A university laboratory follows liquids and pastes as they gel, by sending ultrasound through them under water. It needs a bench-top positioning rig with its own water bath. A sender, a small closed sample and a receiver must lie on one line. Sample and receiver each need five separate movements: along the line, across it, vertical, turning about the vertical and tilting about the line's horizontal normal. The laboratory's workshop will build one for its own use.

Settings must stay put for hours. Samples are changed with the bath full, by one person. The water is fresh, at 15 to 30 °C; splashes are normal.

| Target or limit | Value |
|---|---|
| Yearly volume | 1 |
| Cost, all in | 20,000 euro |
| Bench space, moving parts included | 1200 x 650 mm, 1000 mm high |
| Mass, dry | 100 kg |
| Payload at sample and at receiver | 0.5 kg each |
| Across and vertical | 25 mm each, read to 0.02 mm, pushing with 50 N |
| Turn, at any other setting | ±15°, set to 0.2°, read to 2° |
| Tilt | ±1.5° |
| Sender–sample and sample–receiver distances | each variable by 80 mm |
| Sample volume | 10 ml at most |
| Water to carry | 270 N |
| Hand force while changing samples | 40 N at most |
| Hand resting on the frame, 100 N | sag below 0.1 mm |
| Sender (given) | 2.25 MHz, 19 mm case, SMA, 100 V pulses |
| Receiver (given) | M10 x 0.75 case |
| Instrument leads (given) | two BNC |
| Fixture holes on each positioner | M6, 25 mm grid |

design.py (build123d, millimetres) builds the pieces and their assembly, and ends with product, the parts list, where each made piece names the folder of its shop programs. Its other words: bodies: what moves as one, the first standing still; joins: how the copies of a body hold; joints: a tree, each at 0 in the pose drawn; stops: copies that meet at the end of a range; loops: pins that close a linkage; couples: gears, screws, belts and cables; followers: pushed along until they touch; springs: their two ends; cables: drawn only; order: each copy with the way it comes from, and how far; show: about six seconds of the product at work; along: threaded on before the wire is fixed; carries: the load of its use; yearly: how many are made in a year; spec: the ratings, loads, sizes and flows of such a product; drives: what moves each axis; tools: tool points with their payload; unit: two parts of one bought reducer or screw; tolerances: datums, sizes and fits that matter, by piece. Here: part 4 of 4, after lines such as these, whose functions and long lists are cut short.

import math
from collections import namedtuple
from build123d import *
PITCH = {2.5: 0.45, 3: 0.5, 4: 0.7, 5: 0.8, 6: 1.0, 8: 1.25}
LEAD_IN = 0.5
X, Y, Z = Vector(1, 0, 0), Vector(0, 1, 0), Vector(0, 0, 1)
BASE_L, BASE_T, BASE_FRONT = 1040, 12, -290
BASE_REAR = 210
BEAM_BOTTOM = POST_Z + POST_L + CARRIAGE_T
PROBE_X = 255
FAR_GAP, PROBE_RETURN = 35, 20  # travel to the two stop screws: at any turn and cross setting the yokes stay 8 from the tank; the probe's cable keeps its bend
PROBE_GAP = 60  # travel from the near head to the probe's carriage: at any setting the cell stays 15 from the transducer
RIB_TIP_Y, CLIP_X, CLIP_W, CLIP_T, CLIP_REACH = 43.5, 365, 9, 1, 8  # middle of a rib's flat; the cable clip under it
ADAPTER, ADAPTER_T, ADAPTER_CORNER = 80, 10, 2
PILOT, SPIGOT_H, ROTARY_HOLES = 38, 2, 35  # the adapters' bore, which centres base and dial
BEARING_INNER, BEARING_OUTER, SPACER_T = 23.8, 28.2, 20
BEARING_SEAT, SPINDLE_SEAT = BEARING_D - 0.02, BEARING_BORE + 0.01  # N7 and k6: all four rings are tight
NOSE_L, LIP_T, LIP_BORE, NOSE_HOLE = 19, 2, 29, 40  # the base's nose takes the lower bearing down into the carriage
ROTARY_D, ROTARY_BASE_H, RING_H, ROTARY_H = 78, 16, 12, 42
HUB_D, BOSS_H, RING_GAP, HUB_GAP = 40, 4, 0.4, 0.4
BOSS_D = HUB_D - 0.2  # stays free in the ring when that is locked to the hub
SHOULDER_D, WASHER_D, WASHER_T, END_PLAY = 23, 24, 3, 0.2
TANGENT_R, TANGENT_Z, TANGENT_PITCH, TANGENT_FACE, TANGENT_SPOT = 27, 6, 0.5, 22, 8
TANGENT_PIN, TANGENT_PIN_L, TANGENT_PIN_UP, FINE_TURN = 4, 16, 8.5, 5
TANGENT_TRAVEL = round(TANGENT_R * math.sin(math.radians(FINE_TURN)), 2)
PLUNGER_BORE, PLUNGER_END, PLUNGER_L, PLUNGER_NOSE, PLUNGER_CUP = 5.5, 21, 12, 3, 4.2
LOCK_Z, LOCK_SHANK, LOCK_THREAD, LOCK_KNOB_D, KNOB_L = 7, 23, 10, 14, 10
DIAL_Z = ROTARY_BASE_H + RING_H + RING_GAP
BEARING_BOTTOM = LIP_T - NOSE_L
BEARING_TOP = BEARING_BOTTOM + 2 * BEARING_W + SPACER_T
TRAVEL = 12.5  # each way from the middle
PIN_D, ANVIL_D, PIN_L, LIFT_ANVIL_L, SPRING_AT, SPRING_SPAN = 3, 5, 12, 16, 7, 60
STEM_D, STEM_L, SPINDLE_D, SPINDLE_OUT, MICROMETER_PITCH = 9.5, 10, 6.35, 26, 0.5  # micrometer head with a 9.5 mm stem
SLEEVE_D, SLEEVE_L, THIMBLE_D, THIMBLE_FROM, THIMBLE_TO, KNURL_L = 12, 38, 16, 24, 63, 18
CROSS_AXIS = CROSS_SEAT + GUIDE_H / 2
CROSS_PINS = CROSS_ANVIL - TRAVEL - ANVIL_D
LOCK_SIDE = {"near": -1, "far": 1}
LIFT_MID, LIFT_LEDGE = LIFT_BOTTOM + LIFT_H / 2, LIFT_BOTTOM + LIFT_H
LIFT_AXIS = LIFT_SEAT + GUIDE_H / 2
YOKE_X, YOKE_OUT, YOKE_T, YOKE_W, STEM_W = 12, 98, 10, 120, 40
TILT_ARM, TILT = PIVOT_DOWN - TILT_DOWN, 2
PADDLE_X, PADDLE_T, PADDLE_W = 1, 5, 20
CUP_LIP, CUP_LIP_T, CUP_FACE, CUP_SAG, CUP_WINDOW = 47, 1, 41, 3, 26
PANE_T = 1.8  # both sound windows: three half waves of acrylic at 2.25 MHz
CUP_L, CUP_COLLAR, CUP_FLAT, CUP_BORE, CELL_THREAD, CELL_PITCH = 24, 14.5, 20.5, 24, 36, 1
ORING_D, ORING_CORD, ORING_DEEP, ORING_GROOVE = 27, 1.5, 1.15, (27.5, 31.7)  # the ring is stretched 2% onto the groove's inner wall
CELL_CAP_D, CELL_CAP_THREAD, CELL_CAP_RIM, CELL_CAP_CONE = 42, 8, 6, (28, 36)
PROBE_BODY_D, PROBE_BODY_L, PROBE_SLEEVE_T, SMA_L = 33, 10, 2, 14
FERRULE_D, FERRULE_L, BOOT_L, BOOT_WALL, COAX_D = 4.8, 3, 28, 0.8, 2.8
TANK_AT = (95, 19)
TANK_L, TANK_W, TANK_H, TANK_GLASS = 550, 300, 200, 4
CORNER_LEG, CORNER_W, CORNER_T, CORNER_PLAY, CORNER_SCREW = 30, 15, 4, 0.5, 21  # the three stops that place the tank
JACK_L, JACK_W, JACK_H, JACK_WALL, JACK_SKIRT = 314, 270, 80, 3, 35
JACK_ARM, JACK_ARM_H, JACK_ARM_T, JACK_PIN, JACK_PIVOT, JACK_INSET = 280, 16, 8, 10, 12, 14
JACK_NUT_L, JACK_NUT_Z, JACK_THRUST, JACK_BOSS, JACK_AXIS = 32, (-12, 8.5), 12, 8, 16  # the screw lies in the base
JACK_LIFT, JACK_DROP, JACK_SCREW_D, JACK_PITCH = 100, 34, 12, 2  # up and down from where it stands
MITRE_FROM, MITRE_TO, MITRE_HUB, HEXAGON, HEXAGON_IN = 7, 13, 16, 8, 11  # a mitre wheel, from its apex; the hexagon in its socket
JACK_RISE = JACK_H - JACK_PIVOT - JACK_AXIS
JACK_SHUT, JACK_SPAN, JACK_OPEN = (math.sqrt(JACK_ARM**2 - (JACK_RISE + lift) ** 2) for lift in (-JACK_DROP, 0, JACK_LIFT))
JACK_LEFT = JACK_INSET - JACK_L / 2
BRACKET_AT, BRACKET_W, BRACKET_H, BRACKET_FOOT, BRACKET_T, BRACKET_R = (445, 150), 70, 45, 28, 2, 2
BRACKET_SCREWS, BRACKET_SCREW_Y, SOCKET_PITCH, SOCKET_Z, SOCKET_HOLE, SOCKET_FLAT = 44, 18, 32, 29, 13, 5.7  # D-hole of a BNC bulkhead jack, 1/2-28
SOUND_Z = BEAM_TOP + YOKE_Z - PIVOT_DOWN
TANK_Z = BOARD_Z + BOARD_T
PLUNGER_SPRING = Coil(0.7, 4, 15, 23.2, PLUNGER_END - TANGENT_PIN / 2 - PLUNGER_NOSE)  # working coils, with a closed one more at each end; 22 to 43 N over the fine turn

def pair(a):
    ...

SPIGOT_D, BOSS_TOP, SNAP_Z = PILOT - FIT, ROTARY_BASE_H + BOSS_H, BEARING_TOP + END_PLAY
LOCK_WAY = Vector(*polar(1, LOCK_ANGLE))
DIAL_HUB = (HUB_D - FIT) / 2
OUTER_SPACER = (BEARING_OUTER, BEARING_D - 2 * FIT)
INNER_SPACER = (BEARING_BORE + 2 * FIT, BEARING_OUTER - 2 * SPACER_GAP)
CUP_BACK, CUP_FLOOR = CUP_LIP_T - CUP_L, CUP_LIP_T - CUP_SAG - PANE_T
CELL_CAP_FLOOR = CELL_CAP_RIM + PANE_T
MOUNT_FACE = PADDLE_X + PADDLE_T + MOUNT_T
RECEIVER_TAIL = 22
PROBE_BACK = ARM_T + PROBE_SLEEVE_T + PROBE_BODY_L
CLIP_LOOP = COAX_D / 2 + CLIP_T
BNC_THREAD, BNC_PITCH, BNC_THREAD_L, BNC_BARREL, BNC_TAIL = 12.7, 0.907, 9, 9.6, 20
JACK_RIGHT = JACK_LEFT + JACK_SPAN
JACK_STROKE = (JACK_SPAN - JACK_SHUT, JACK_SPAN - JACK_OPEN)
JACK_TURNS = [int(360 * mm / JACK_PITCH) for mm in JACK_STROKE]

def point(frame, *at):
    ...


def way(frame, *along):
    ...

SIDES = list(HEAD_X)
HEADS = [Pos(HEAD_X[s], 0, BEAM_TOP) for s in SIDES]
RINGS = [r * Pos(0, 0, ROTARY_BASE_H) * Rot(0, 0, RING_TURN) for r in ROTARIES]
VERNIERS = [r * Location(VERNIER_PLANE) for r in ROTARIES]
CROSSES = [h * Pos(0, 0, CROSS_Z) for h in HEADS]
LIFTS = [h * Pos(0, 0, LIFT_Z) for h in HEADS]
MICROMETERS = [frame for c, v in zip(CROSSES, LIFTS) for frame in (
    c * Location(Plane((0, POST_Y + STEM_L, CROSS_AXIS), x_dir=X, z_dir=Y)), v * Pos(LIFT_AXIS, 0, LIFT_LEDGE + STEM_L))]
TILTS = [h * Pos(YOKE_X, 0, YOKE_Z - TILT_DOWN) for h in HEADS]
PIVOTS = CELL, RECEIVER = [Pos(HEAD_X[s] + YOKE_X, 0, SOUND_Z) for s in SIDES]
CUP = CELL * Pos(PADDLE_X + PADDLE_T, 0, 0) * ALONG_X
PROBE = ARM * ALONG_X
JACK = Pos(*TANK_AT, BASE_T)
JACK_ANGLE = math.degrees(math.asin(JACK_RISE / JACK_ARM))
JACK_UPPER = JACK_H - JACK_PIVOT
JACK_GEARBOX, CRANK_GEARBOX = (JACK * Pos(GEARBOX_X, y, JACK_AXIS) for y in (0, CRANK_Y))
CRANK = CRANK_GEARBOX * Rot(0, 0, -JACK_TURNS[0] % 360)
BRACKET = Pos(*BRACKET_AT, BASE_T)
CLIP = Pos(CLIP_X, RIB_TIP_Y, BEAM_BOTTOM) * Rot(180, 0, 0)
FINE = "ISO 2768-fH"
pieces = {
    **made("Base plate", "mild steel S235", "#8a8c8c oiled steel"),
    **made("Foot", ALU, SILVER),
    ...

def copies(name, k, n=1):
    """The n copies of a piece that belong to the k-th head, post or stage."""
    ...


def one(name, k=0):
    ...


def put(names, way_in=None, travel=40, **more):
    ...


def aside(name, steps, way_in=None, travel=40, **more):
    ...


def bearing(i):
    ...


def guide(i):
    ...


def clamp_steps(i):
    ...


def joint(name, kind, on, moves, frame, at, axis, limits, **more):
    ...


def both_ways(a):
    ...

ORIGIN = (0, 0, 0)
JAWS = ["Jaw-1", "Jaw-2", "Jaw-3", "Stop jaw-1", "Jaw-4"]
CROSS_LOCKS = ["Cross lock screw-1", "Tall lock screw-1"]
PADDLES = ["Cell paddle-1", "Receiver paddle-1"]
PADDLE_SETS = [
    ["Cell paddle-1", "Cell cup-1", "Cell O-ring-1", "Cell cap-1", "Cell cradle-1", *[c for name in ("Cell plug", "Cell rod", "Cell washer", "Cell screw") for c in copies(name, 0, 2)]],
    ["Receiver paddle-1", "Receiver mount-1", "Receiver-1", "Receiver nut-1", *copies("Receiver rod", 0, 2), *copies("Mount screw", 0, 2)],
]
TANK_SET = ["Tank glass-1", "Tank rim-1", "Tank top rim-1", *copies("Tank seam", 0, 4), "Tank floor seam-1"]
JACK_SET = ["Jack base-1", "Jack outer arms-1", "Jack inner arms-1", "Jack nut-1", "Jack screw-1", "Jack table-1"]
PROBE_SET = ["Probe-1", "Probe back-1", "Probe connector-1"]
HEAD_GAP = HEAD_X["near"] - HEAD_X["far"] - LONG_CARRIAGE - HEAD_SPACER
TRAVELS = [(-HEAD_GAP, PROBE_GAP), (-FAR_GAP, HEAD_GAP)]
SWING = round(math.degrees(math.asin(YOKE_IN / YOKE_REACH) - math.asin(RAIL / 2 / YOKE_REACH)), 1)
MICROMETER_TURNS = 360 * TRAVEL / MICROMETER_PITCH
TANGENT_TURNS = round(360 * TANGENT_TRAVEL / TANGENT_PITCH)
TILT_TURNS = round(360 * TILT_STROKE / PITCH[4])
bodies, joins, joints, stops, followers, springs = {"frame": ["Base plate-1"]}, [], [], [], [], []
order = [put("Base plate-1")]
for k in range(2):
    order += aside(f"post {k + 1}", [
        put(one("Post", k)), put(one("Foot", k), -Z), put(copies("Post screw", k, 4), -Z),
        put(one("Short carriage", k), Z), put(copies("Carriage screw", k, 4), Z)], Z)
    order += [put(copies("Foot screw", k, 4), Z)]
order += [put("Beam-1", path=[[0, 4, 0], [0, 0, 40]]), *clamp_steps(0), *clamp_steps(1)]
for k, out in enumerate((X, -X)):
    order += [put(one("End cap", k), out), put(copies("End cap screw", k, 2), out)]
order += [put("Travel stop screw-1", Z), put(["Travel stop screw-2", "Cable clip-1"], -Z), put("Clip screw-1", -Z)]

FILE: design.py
for k, side in enumerate(SIDES):
    head, ring_at, cross, lift = HEADS[k], RINGS[k], CROSSES[k], LIFTS[k]
    carriage_body, ring_body, dial_body, cross_body, lift_body, paddle_body = (f"{side} {b}" for b in ("carriage", "ring", "dial", "cross slide", "yokes", "paddle"))
    cross_guides, lift_guides = (4 * k, 4 * k + 1), (4 * k + 2, 4 * k + 3)
    cross_mic, lift_mic = 2 * k, 2 * k + 1
    base_pins, slide_pins = (copies("Spring pin", 2 * i + k, 2) for i in range(2))
    cross_rail_screws, lift_rail_screws = copies("Rail screw", k, 6)[:4], copies("Rail screw", k, 6)[4:] + copies("Necked screw", k, 2)
    bodies |= {
        carriage_body: [one("Long carriage", k), JAWS[3 + k], *copies("Jaw screw", 3 + k, 2), *copies("Head screw", k, 4), one("Adapter", 2 * k),
                        *copies("Adapter screw", 2 * k, 4), one("Rotary base", k), *copies("Bearing outer ring", k, 2), one("Outer spacer", k), one("Tangent pin", k),
                        one("Snap ring", k), one("Vernier", k), *copies("Vernier screw", k, 2)],
        ring_body: [one("Clamp ring", k), one("Lock knob", k), one("Plunger spring", k)],
        f"{side} tangent screw": [one("Tangent screw", k)],
        f"{side} plunger": [one("Plunger", k)],
        dial_body: [one("Dial", k), *copies("Bearing inner ring", k, 2), one("Inner spacer", k), one("Spindle shim", k), one("Spindle washer", k), one("Spindle screw", k),
                    one("Adapter", 2 * k + 1), *copies("Adapter screw", 2 * k + 1, 4), one("Cross base", k), *copies("Cross base screw", k, 4), *base_pins, one("Stop pin", k),
                    *copies("Bolted rail", 2 * k, 2), *copies("Roller cage", 2 * k, 2), *cross_rail_screws, *copies("Stage spring", k, 2),
                    one("Micrometer sleeve", cross_mic), one("Stem screw", cross_mic), one("Lock plate", k), *copies("Lock shim", k, 2), *copies("Lock plate screw", k, 2)],
        f"{side} cross thimble": [one("Micrometer thimble", cross_mic)],
        cross_body: [one("Cross slide", k), *copies("Tapped rail", k, 4), *copies("Cross slide screw", k, 4), *slide_pins, one("Cross anvil", k),
                     *copies("Preload screw", k, 2), CROSS_LOCKS[k], *copies("Lock washer", k, 2), one("Lift column", k), *copies("Column screw", k, 4),
                     *copies("Column rail screw", k, 4), one("Lift anvil", k), one("Guide cover", k), *copies("Cover screw", k, 2)],
        lift_body: [one("Lift slide", k), *copies("Bolted rail", 2 * k + 1, 2), *copies("Roller cage", 2 * k + 1, 2), *lift_rail_screws,
                    *copies("Preload screw", 2 + k, 2), one("Lift lock screw", k), *copies("Face screw", k, 2),
                    one("Micrometer bar", k), *copies("Micrometer bar screw", k, 2), one("Micrometer sleeve", lift_mic), one("Stem screw", lift_mic),
                    one("Stop bar", k), *copies("Stop bar screw", k, 2), one("Crossbar", k), *copies("Crossbar screw", k, 4), *copies("Yoke", k, 2),
                    *copies("Yoke screw", k, 4), *copies("Cleat", k, 2), *copies("Cleat screw", k, 4), *copies("Pivot bush", k, 2), one("Tilt bar", k),
                    *copies("Tilt bar screw", k, 4), one("Tilt spring", k)],
        f"{side} lift thimble": [one("Micrometer thimble", lift_mic)],
        paddle_body: PADDLE_SETS[k],
        f"{side} tilt screw": [one("Tilt screw", k), one("Tilt stop nut", k)],
    }
    joins += [[a, b, "press"] for b, pressed in {
        one("Rotary base", k): [one("Tangent pin", k), *copies("Bearing outer ring", k, 2)],
        one("Dial", k): copies("Bearing inner ring", k, 2),
        one("Cross base", k): [*base_pins, one("Stop pin", k)],
        one("Cross slide", k): [*slide_pins, one("Cross anvil", k)],
        one("Lift column", k): [one("Lift anvil", k)],
        **{one("Yoke", i): [one("Pivot bush", i)] for i in (2 * k, 2 * k + 1)},
    }.items() for a in pressed]
    # The dial runs in the bearings of the base, on the ring's axis; its turn is counted from the ring that locks it
    # Backed out past its range, the tangent screw leaves the ring on its stop and can be unscrewed altogether
    joints += [
        joint(f"{side} travel", "slide", "frame", carriage_body, head, ORIGIN, X, TRAVELS[k], holds_by=[JAWS[3 + k], "Beam-1"]),
        joint(f"{side} fine turn", "hinge", carriage_body, ring_body, ring_at, (0, 0, BOSS_H / 2), Z, both_ways(FINE_TURN)),
        joint(f"{side} tangent screw", "screw", ring_body, f"{side} tangent screw", ring_at, (TANGENT_FACE, TANGENT_R, TANGENT_Z), X, both_ways(TANGENT_TURNS), pitch=TANGENT_PITCH),
        joint(f"{side} plunger", "slide", ring_body, f"{side} plunger", ring_at, (-PLUNGER_L / 2, TANGENT_R, TANGENT_Z), X, both_ways(TANGENT_TRAVEL)),
        joint(f"{side} turn", "hinge", ring_body, dial_body, ring_at, (0, 0, LOCK_Z), Z, both_ways(SWING), holds_by=[one("Lock knob", k), one("Dial", k)]),
        joint(f"{side} cross", "slide", dial_body, cross_body, cross, (0, 0, CROSS_AXIS), Y, both_ways(TRAVEL)),
        joint(f"{side} cross micrometer", "screw", dial_body, f"{side} cross thimble", MICROMETERS[cross_mic], (0, 0, SLEEVE_L), Z, both_ways(MICROMETER_TURNS), pitch=MICROMETER_PITCH),
        joint(f"{side} lift", "slide", cross_body, lift_body, lift, (LIFT_AXIS, 0, LIFT_MID), Z, both_ways(TRAVEL)),
        joint(f"{side} lift micrometer", "screw", lift_body, f"{side} lift thimble", MICROMETERS[lift_mic], (0, 0, SLEEVE_L), Z, both_ways(MICROMETER_TURNS), pitch=MICROMETER_PITCH),
        joint(f"{side} tilt", "hinge", lift_body, paddle_body, PIVOTS[k], ORIGIN, Y, both_ways(TILT)),
        joint(f"{side} tilt screw", "screw", lift_body, f"{side} tilt screw", TILTS[k], (PADDLE_X + PADDLE_T, 0, 0), X, both_ways(TILT_TURNS), pitch=PITCH[4]),
    ]
    followers += [
        {"joint": f"{side} fine turn", "between": [one("Tangent screw", k), one("Tangent pin", k)], "toward": 1},
        {"joint": f"{side} plunger", "between": [one("Plunger", k), one("Tangent pin", k)], "toward": 1},
        {"joint": f"{side} cross", "between": [one("Cross anvil", k), one("Micrometer thimble", cross_mic)], "toward": 1},
        {"joint": f"{side} lift", "between": [one("Micrometer thimble", lift_mic), one("Lift anvil", k)], "toward": -1},
        {"joint": f"{side} tilt", "between": [PADDLES[k], one("Tilt screw", k)], "toward": 1},
    ]
    stops += [
        {"joint": f"{side} turn", "at": SWING, "between": [one("Yoke", 2 * k), "Beam-1"]},
        {"joint": f"{side} turn", "at": -SWING, "between": [one("Yoke", 2 * k + 1), "Beam-1"]},
        *[{"joint": f"{side} fine turn", "at": at, "between": [one("Clamp ring", k), one("Tangent pin", k)]} for at in both_ways(FINE_TURN)],
        {"joint": f"{side} cross", "at": TRAVEL, "between": [one("Cross slide", k), one("Cross base", k)]},
        {"joint": f"{side} cross", "at": -TRAVEL, "between": [one("Cross anvil", k), one("Stop pin", k)]},
        {"joint": f"{side} tilt screw", "at": TILT_TURNS, "between": [one("Tilt stop nut", k), one("Tilt bar", k)]},
        {"joint": f"{side} lift", "at": TRAVEL, "between": [one("Stop bar", k), one("Lift column", k)]},
        {"joint": f"{side} lift", "at": -TRAVEL, "between": [one("Micrometer bar", k), one("Lift column", k)]},
    ]
    springs += [
        {"copy": one("Plunger spring", k), "from": [ring_body, point(ring_at, -PLUNGER_END, TANGENT_R, TANGENT_Z)],
         "to": [f"{side} plunger", point(ring_at, PLUNGER_SPRING.fitted - PLUNGER_END, TANGENT_R, TANGENT_Z)]},
        {"copy": one("Tilt spring", k), "from": [lift_body, point(TILTS[k], -STEM_W / 2, 0, 0)], "to": [paddle_body, point(TILTS[k], PADDLE_X, 0, 0)]},
    ]
    for i, across in enumerate((-SPRING_AT, SPRING_AT)):
        springs += [
            {"copy": one("Stage spring", 2 * k + i), "from": [cross_body, point(cross, across, CROSS_PINS - SPRING_SPAN + PIN_D / 2, CROSS_AXIS)],
             "to": [dial_body, point(cross, across, CROSS_PINS - PIN_D / 2, CROSS_AXIS)]},
        ]

    tangent_way, vernier_way, lock_side = way(ring_at, *X), way(VERNIERS[k], *Z), LOCK_SIDE[side] * X
    # The bearings go into the base while it is warmed to 80 C. The dial, chilled to -40 C, is pressed home with the lower inner ring standing on an anvil
    # of 23, which reaches it through the base's lip; the inner spacer backs the upper ring, so the press force does not pass through the balls.
    # A stage spring goes on its fixed pin; its other loop is drawn over the slide's pin with a hook once the slide is on
    order += aside(f"{side} head", [
        put(one("Rotary base", k)), put(one("Tangent pin", k), Z),
        put(bearing(2 * k + 1), Z, 50), put(one("Outer spacer", k), Z), put(one("Inner spacer", k), Z), put(bearing(2 * k), Z), put(one("Snap ring", k), Z),
        *aside(f"{side} ring", [
            put(one("Clamp ring", k)), put(one("Plunger spring", k), tangent_way, 70), put(one("Plunger", k), tangent_way, 60),
            put(one("Tangent screw", k), tangent_way)], Z),
        put(one("Dial", k), Z, 60), put(one("Spindle shim", k), -Z), put(one("Spindle washer", k), -Z), put(one("Spindle screw", k), -Z),
        put(one("Lock knob", k), way(ring_at, *LOCK_WAY)), put(one("Vernier", k), vernier_way), put(copies("Vernier screw", k, 2), vernier_way),
        put(one("Adapter", 2 * k), -Z), put(copies("Adapter screw", 2 * k, 4), -Z), put(one("Long carriage", k), -Z), put(copies("Head screw", k, 4), -Z),
        put(one("Adapter", 2 * k + 1), Z), put(copies("Adapter screw", 2 * k + 1, 4), Z),
        *aside(f"{side} cross base", [put(one("Cross base", k)), put([*base_pins, one("Stop pin", k)], Z)], Z), put(copies("Cross base screw", k, 4), Z),
        *[put(guide(i), Z) for i in cross_guides], put(cross_rail_screws, Z), put(copies("Stage spring", k, 2), Z),
        *aside(f"{side} cross slide", [put(one("Cross slide", k)), put([*slide_pins, one("Cross anvil", k)], -Z)], Z),
        put(copies("Cross slide screw", k, 4), Z), put(copies("Preload screw", k, 2), -X),
        put([one("Micrometer sleeve", cross_mic), one("Micrometer thimble", cross_mic)], Y), put(one("Stem screw", cross_mic), -X),
        put([*copies("Lock shim", k, 2), one("Lock washer", 2 * k)], lock_side), put(one("Lock plate", k), lock_side), put(one("Lock washer", 2 * k + 1), lock_side),
        put([*copies("Lock plate screw", k, 2), CROSS_LOCKS[k]], lock_side),
        put(one("Guide cover", k), -Y), put(copies("Cover screw", k, 2), -Y),
        *aside(f"{side} column", [put(one("Lift column", k)), put(one("Lift anvil", k), X)], Z), put(copies("Column screw", k, 4), Z),
        *[put(guide(i), X) for i in lift_guides], put(copies("Column rail screw", k, 4), -X, 100),
        *aside(f"{side} lift slide", [
            put(one("Lift slide", k)), put(one("Crossbar", k), Z), put(copies("Crossbar screw", k, 4), -Z), put(copies("Face screw", k, 2), X)], X, 110),
        put([*copies("Preload screw", 2 + k, 2), one("Lift lock screw", k)], Y), put(lift_rail_screws, -X, 110),
        put(one("Stop bar", k), X), put(copies("Stop bar screw", k, 2), -Z),
        *aside(f"{side} micrometer bar", [
            put(one("Micrometer bar", k)), put([one("Micrometer sleeve", lift_mic), one("Micrometer thimble", lift_mic)], Z), put(one("Stem screw", lift_mic), -X)], Z, 60),
        put(copies("Micrometer bar screw", k, 2), Z),
    ], path=[[0, -4, 0], [0, 0, 40]]) + clamp_steps(3 + k)
    if side == "near":
        order += [put("Head spacer-1", -X, 20)]

order += [put(JACK_SET, -Y, 450), put(copies("Jack foot screw", 0, 4), Z),
          put(["Jack gearbox-1", "Jack gearbox output-1", "Jack gearbox input-1"], path=[[15, 0, 0], [0, 0, 40]]), put(copies("Gearbox screw", 0, 4), Z, 50), put("Jack shaft-1", -Y),
          put(["Crank gearbox-1", "Crank gearbox output-1", "Crank gearbox input-1"], -Y), put(copies("Gearbox screw", 1, 4), Z, 50)]
order += aside("tank board", [put("Tank board-1"), put(copies("Corner stop", 0, 3), Z), put(copies("Corner screw", 0, 6), Z)], -Y, 500)
order += [put(copies("Board screw", 0, 4), Z), put(TANK_SET, path=[[0, 0, CORNER_T + 1], [0, -450, 0]]), put("Jack crank-1", Z), put("Crank screw-1", way(CRANK, *-X))]
order += aside("probe carriage", [
    put("Probe arm-1"), put("Probe flange-1", Z), put(copies("Arm screw", 0, 2), Z), put("Short carriage-3", Z), put(copies("Flange screw", 0, 4), Z),
    put("Probe sleeve-1", X), put(PROBE_SET, X), put("Probe boot-1", X), put("Probe thumb screw-1", Y)],
    path=[[0, -4, 0], [0, 0, -14], [0, 120, 0], [0, 0, 60], [0, 150, 0]]) + clamp_steps(2)
paddle_steps = [
    [put("Cell paddle-1"), put("Cell cup-1", X), put("Cell O-ring-1", -X), put("Cell cap-1", -X), put("Cell cradle-1", -X),
     put(copies("Cell washer", 0, 2), X), put(copies("Cell screw", 0, 2), X), put("Cell rod-1", -Y), put("Cell rod-2", Y), put(copies("Cell plug", 0, 2), Z, 20)],
    [put("Receiver paddle-1"), put("Receiver mount-1", X), put(copies("Mount screw", 0, 2), X), put("Receiver-1", X), put("Receiver nut-1", -X),
     put("Receiver rod-1", -Y), put("Receiver rod-2", Y)],
]
for k, side in enumerate(SIDES):
    for i, out in ((2 * k + 1, Y), (2 * k, -Y)):
        if out == -Y:
            order += aside(f"{side} paddle", paddle_steps[k], path=[[0, -8, 0], [0, 0, 18], [0, -62, 0], [0, 0, 47], [0, -150, 0]])
        order += aside(f"yoke {i + 1}", [put(one("Yoke", i)), put(one("Pivot bush", i), -out), put(one("Cleat", i), -out), put(copies("Cleat screw", i, 2), out)],
                       path=[list(out * 10), [0, 0, 40], list(out * 150)])
        order += [put(copies("Yoke screw", i, 2), out)]
    order += [put(one("Tilt bar", k), -X), put(copies("Tilt bar screw", k, 4), -X), put(one("Tilt spring", k), -Y, 30),
              put(one("Tilt screw", k), path=[[70, 0, 0], [0, -150, 0]]), put(one("Tilt stop nut", k), -X, 20)]

order += aside("socket bracket", [put("Socket bracket-1"), put(copies("BNC socket", 0, 2), -Y), put(copies("BNC nut", 0, 2), Y)], Z)
order += [put(copies("Bracket screw", 0, 2), Z)]

bodies |= {
    "probe carriage": ["Short carriage-3", "Jaw-3", *copies("Jaw screw", 2, 2), *copies("Flange screw", 0, 4), "Probe flange-1", "Probe arm-1",
                       *copies("Arm screw", 0, 2), "Probe sleeve-1", *PROBE_SET, "Probe boot-1", "Probe thumb screw-1"],
    "jack outer arms": ["Jack outer arms-1"], "jack inner arms": ["Jack inner arms-1"], "jack nut": ["Jack nut-1"], "jack screw": ["Jack screw-1", "Jack gearbox output-1"],
    "jack shaft": ["Jack shaft-1", "Jack gearbox input-1", "Crank gearbox output-1"], "jack crank": ["Jack crank-1", "Crank screw-1", "Crank gearbox input-1"],
    "tank": ["Jack table-1", "Tank board-1", *copies("Board screw", 0, 4), *copies("Corner stop", 0, 3), *copies("Corner screw", 0, 6), *TANK_SET],
}
bodies["near carriage"] += ["Head spacer-1"]
joins += [["Cell cup-1", "Cell paddle-1", "glue"], ["Probe boot-1", "Probe connector-1", "glue"], ["Tank rim-1", "Tank board-1", "rests"]]
JACK_SWING = [round(math.degrees(math.asin((JACK_RISE + lift) / JACK_ARM)) - JACK_ANGLE, 3) for lift in (-JACK_DROP, JACK_LIFT)]
joints += [
    joint("probe travel", "slide", "frame", "probe carriage", Pos(PROBE_X, 0, BEAM_BOTTOM), ORIGIN, X, (-PROBE_GAP, PROBE_RETURN), holds_by=["Jaw-3", "Beam-1"]),
    joint("jack foot", "hinge", "frame", "jack outer arms", JACK, (JACK_LEFT, 0, JACK_AXIS), -Y, JACK_SWING),
    joint("jack centre", "hinge", "jack outer arms", "jack inner arms", JACK, (JACK_LEFT + JACK_SPAN / 2, 0, JACK_AXIS + JACK_RISE / 2), Y, [2 * a for a in JACK_SWING]),
    joint("jack top", "hinge", "jack inner arms", "tank", JACK, (JACK_LEFT, 0, JACK_UPPER), -Y, JACK_SWING),
    joint("jack nut", "slide", "frame", "jack nut", JACK, (JACK_RIGHT, 0, JACK_AXIS), -X, [round(mm, 2) for mm in JACK_STROKE]),
    joint("jack screw", "hinge", "frame", "jack screw", JACK, (JACK_L / 2, 0, JACK_AXIS), X, JACK_TURNS, holds_by=["Jack screw-1", "Jack nut-1"]),
    joint("jack shaft", "hinge", "frame", "jack shaft", JACK_GEARBOX, (0, -MITRE_HUB, 0), -Y, JACK_TURNS),
    joint("jack crank", "hinge", "frame", "jack crank", CRANK_GEARBOX, (0, 0, MITRE_HUB), Z, JACK_TURNS),
]
stops += [
    {"joint": "near travel", "at": -HEAD_GAP, "between": ["Head spacer-1", "Long carriage-2"]},
    {"joint": "near travel", "at": PROBE_GAP, "between": ["Stop jaw-1", "Short carriage-3"]},
    {"joint": "far travel", "at": HEAD_GAP, "between": ["Long carriage-2", "Head spacer-1"]},
    {"joint": "far travel", "at": -FAR_GAP, "between": ["Long carriage-2", "Travel stop screw-1"]},
    {"joint": "probe travel", "at": -PROBE_GAP, "between": ["Short carriage-3", "Stop jaw-1"]},
    {"joint": "probe travel", "at": PROBE_RETURN, "between": ["Short carriage-3", "Travel stop screw-2"]},
]

SOCKETS = [point(BRACKET, x, -BRACKET_T - BNC_TAIL, SOCKET_Z) for x in pair(SOCKET_PITCH)]
RIM_TOP, TANK_NEAR, TANK_FAR, TANK_REAR = TANK_Z + TANK_H, TANK_AT[0] + TANK_L / 2, TANK_AT[0] - TANK_L / 2, TANK_AT[1] + TANK_W / 2

product = {
    "name": "Ultrasonic immersion bench with two hand-set positioning heads",
    "yearly": 1,  # a one-off from a laboratory workshop
    "pieces": pieces,
    "bodies": bodies,
    "joins": joins,
    "joints": joints,
    "stops": stops,
    "followers": followers,
    "springs": springs,
    "loops": [
        {"between": ["tank", "jack outer arms"], "type": "slot", "at": point(JACK, JACK_RIGHT, 0, JACK_UPPER), "axis": [0, 1, 0], "along": [1, 0, 0]},
        {"between": ["jack inner arms", "jack nut"], "at": point(JACK, JACK_RIGHT, 0, JACK_AXIS), "axis": [0, 1, 0]},
    ],
    "couples": [
        {"follows": "jack shaft", "drive": "jack crank", "ratio": 1, "between": ["Crank gearbox output-1", "Crank gearbox input-1"], "unit": True},
        {"follows": "jack screw", "drive": "jack shaft", "ratio": 1, "between": ["Jack gearbox output-1", "Jack gearbox input-1"], "unit": True},
        {"follows": "jack nut", "drive": "jack screw", "ratio": JACK_PITCH / 360, "between": ["Jack nut-1", "Jack screw-1"]},
    ],
    # The mechanics need no supply, and have no motor, brake, encoder or stop button. Pulser and oscilloscope are bench instruments.
    # Sender: 100 V pulses, 2 A peak, under 1 W, from the first BNC socket by 50 ohm coaxial cable (core and screen) to the probe's SMA.
    # Receiver: under 1 V, by 50 ohm coaxial cable to the second BNC socket. Both screens meet the base plate at the bare bracket.
    # The sender's cable hangs from a clip under the beam, above the tank's highest rim, with a loop for the probe's travel.
    # The receiver's lies over the tank's far rim, with a loop on the base plate for the jack's stroke and the head's travel.
    "cables": [
        {"d": COAX_D, "finish": "black rubber", "through": [
            ["probe carriage", point(PROBE, 0, 0, PROBE_BACK + 2 + SMA_L), [1, 0, 0]],
            ["probe carriage", point(PROBE, 0, 0, PROBE_BACK + 2 + SMA_L - FERRULE_L + BOOT_L), [1, 0, 0]],
            ["probe carriage", point(PROBE, 16, 0, PROBE_BACK + 2 + SMA_L + BOOT_L + 9), [0.1, 1, 0]],
            ["frame", [TANK_NEAR - 32, 90, SOUND_Z + 5], [0, 1, 0.3]],
            ["frame", [TANK_NEAR - 30, 130, SOUND_Z + 65], [0, 0, 1]],
            ["frame", [TANK_NEAR - 30, 70, BEAM_BOTTOM - 45], [0, -0.5, 1]],
            ["frame", point(CLIP, -CLIP_W / 2, -CLIP_REACH, CLIP_LOOP), [1, 0, 0]],
            ["frame", point(CLIP, CLIP_W / 2, -CLIP_REACH, CLIP_LOOP), [1, 0, 0]],
            ["frame", [TANK_NEAR + 22, 72, BEAM_BOTTOM - 35], [0.2, 0.3, -1]],
            ["frame", [SOCKETS[0][0] - 10, 82, 150], [0, 0, -1]],
            ["frame", SOCKETS[0], [0, 1, 0]]]},
        {"d": 2, "finish": "black rubber", "through": [
            ["far paddle", point(RECEIVER, MOUNT_FACE - RECEIVER_TAIL, 0, 0), [-1, 0, 0]],
            ["far paddle", point(RECEIVER, -55, 0, 22), [0, 0.2, 1]],
            ["tank", [TANK_FAR + 40, 70, RIM_TOP + 14], [-1, 0.6, -0.2]],
            ["tank", [TANK_FAR - 22, 110, RIM_TOP - 50], [0, 0.2, -1]],
            ["frame", [TANK_FAR + 10, 60, BASE_T + 10], [0.3, -1, -0.5]],
            ["frame", [TANK_FAR + 45, -30, BASE_T + 3], [1, 0, 0]],
            ["frame", [TANK_FAR + 70, 60, BASE_T + 3], [0, 1, 0]],
            ["frame", [TANK_FAR + 110, TANK_REAR + 15, BASE_T + 3], [1, 0.1, 0]],
            ["frame", [TANK_NEAR - 60, TANK_REAR + 5, BASE_T + 3], [1, -0.3, 0]],
            ["frame", [SOCKETS[1][0] - 45, 92, BASE_T + 12], [1, -0.3, 0.2]],
            ["frame", SOCKETS[1], [0, 1, 0]]]},
    ],
    "order": order,
    "drives": [],  # every axis is set by hand
    "tools": [{"on": "Cell cup-1", "at": point(CUP, 0, 0, CUP_LIP_T - CUP_SAG), "payload_kg": 0.5},
              {"on": "Receiver-1", "at": point(RECEIVER, MOUNT_FACE + 4, 0, 0), "payload_kg": 0.5}],
    "carries": [{"on": ["Tank glass-1"], "newtons": 270}, {"on": ["Beam-1"], "newtons": 100}],  # a full tank; a hand on the beam
    # The hub runs in the clamp ring with 0.05 to 0.10 of play, and both spigots sit in their adapters with the same; coats are masked there.
    "tolerances": {
        "Rotary base": {"general": FINE, "datums": [[ROTARY_D / 2 - 3, 0, 0], [BEARING_SEAT / 2, 0, 0]], "features": [
            {"at": [BEARING_SEAT / 2, 0, 0], "size": [-0.013, 0.008], "ra": 0.8},
            {"at": [SPIGOT_D / 2, 0, -NOSE_L / 2], "size": "h7"},
            {"at": [BOSS_D / 2, 0, ROTARY_BASE_H + BOSS_H / 2], "size": "h9"},
            {"at": [(BEARING_SEAT + LIP_BORE) / 4, 0, BEARING_BOTTOM], "place": 0.05},
            {"at": [ROTARY_D / 2 - 3, 0, ROTARY_BASE_H], "place": 0.05}]},
        "Dial": {"general": FINE, "datums": [[ROTARY_D / 2 - 3, 0, ROTARY_H], [SPINDLE_SEAT / 2, 0, 0]], "features": [
            {"at": [SPINDLE_SEAT / 2, 0, 0], "size": [-0.008, 0.005], "ra": 0.8},
            {"at": [DIAL_HUB, 0, ROTARY_BASE_H + LOCK_Z], "size": "h7", "ra": 0.8},
            {"at": [SPIGOT_D / 2, 0, ROTARY_H + LEAD_IN], "size": "h7"},
            {"at": [(SPINDLE_SEAT + SHOULDER_D) / 4, 0, BEARING_TOP], "place": 0.05},
            {"at": [ROTARY_D / 2 - 3, 0, DIAL_Z], "place": 0.05}]},
        "Clamp ring": {"general": FINE, "datums": [[-ROTARY_D / 2 + 3, 0, 0], [-HUB_D / 2, 0, RING_H / 2]], "features": [
            {"at": [-HUB_D / 2, 0, RING_H / 2], "size": "H7", "ra": 0.8},
            {"at": [-ROTARY_D / 2 + 3, 0, RING_H], "place": 0.05}]},
        "Adapter": {"general": FINE, "datums": [[ROTARY_D / 2 - 3, 0, ADAPTER_T], [PILOT / 2, 0, ADAPTER_T / 2]], "features": [{"at": [PILOT / 2, 0, ADAPTER_T / 2], "size": "H7"}]},
        "Outer spacer": {"general": FINE, "datums": [[sum(OUTER_SPACER) / 4, 0, 0]], "features": [
            {"at": [OUTER_SPACER[1] / 2, 0, SPACER_T / 2], "size": "h9"},
            {"at": [sum(OUTER_SPACER) / 4, 0, SPACER_T], "place": 0.03}]},
        "Inner spacer": {"general": FINE, "datums": [[SHOULDER_D / 2 - LEAD_IN, 0, 0]], "features": [
            {"at": [INNER_SPACER[0] / 2, 0, SPACER_T / 2], "size": "H9"},
            {"at": [SHOULDER_D / 2 - LEAD_IN, 0, SPACER_T], "place": 0.03}]},
        "Cell cup": {"general": FINE, "datums": [[(CUP_BORE + ORING_GROOVE[0]) / 4, 0, CUP_BACK]], "features": [
            {"at": [CUP_BORE / 4, 0, z], "place": 0.03, "ra": 0.8} for z in (CUP_FLOOR, CUP_FLOOR + PANE_T)]},
        "Cell cap": {"general": FINE, "datums": [[CUP_BORE / 4, 0, CELL_CAP_FLOOR]], "features": [{"at": [CUP_BORE / 4, 0, CELL_CAP_RIM], "place": 0.05, "ra": 0.8}]},
        **{name: {"general": FINE} for name in ("Cross base", "Cross slide", "Lift column", "Lift slide")},
    },
    "show": [
        {"move": {"jack crank": 360 * 10}, "seconds": 2.4, "steady": True},
        {"move": {"near turn": 18, "far turn": -18}, "seconds": 0.7},
        {"move": {"near turn": 0, "far turn": 0, "near tangent screw": 720, "far tangent screw": 720, "near tilt screw": 1800, "far tilt screw": -1800}, "seconds": 0.7},
        {"move": {"near travel": -20, "far travel": -30, "probe travel": -55}, "seconds": 1},
        {"move": {"near lift micrometer": -7200, "far lift micrometer": 7200, "near cross micrometer": 7200, "far cross micrometer": -7200}, "seconds": 1},
        {"move": {"near lift micrometer": 0, "far lift micrometer": 0, "near cross micrometer": 0, "far cross micrometer": 0,
                  "near travel": 25, "far travel": 25, "probe travel": 0}, "seconds": 1},
    ],
    "spec": {"grams": 82000, "size": [BASE_L, BASE_REAR - BASE_FRONT, 875],
             # A micrometer pushes its slide; two springs bring a cross slide back with 10 to 23 N, and its weight a lift.
             "work": [{"drive": f"{side} {stage} micrometer", "by": "finger", "out": f"{side} {stage}", "travel": 2 * TRAVEL, "newtons": 50} for side in SIDES for stage in ("cross", "lift")]
             + [{"drive": "jack crank", "by": "hand", "out": "jack nut", "travel": round(JACK_SHUT - JACK_OPEN), "newtons": 1900}]},
}
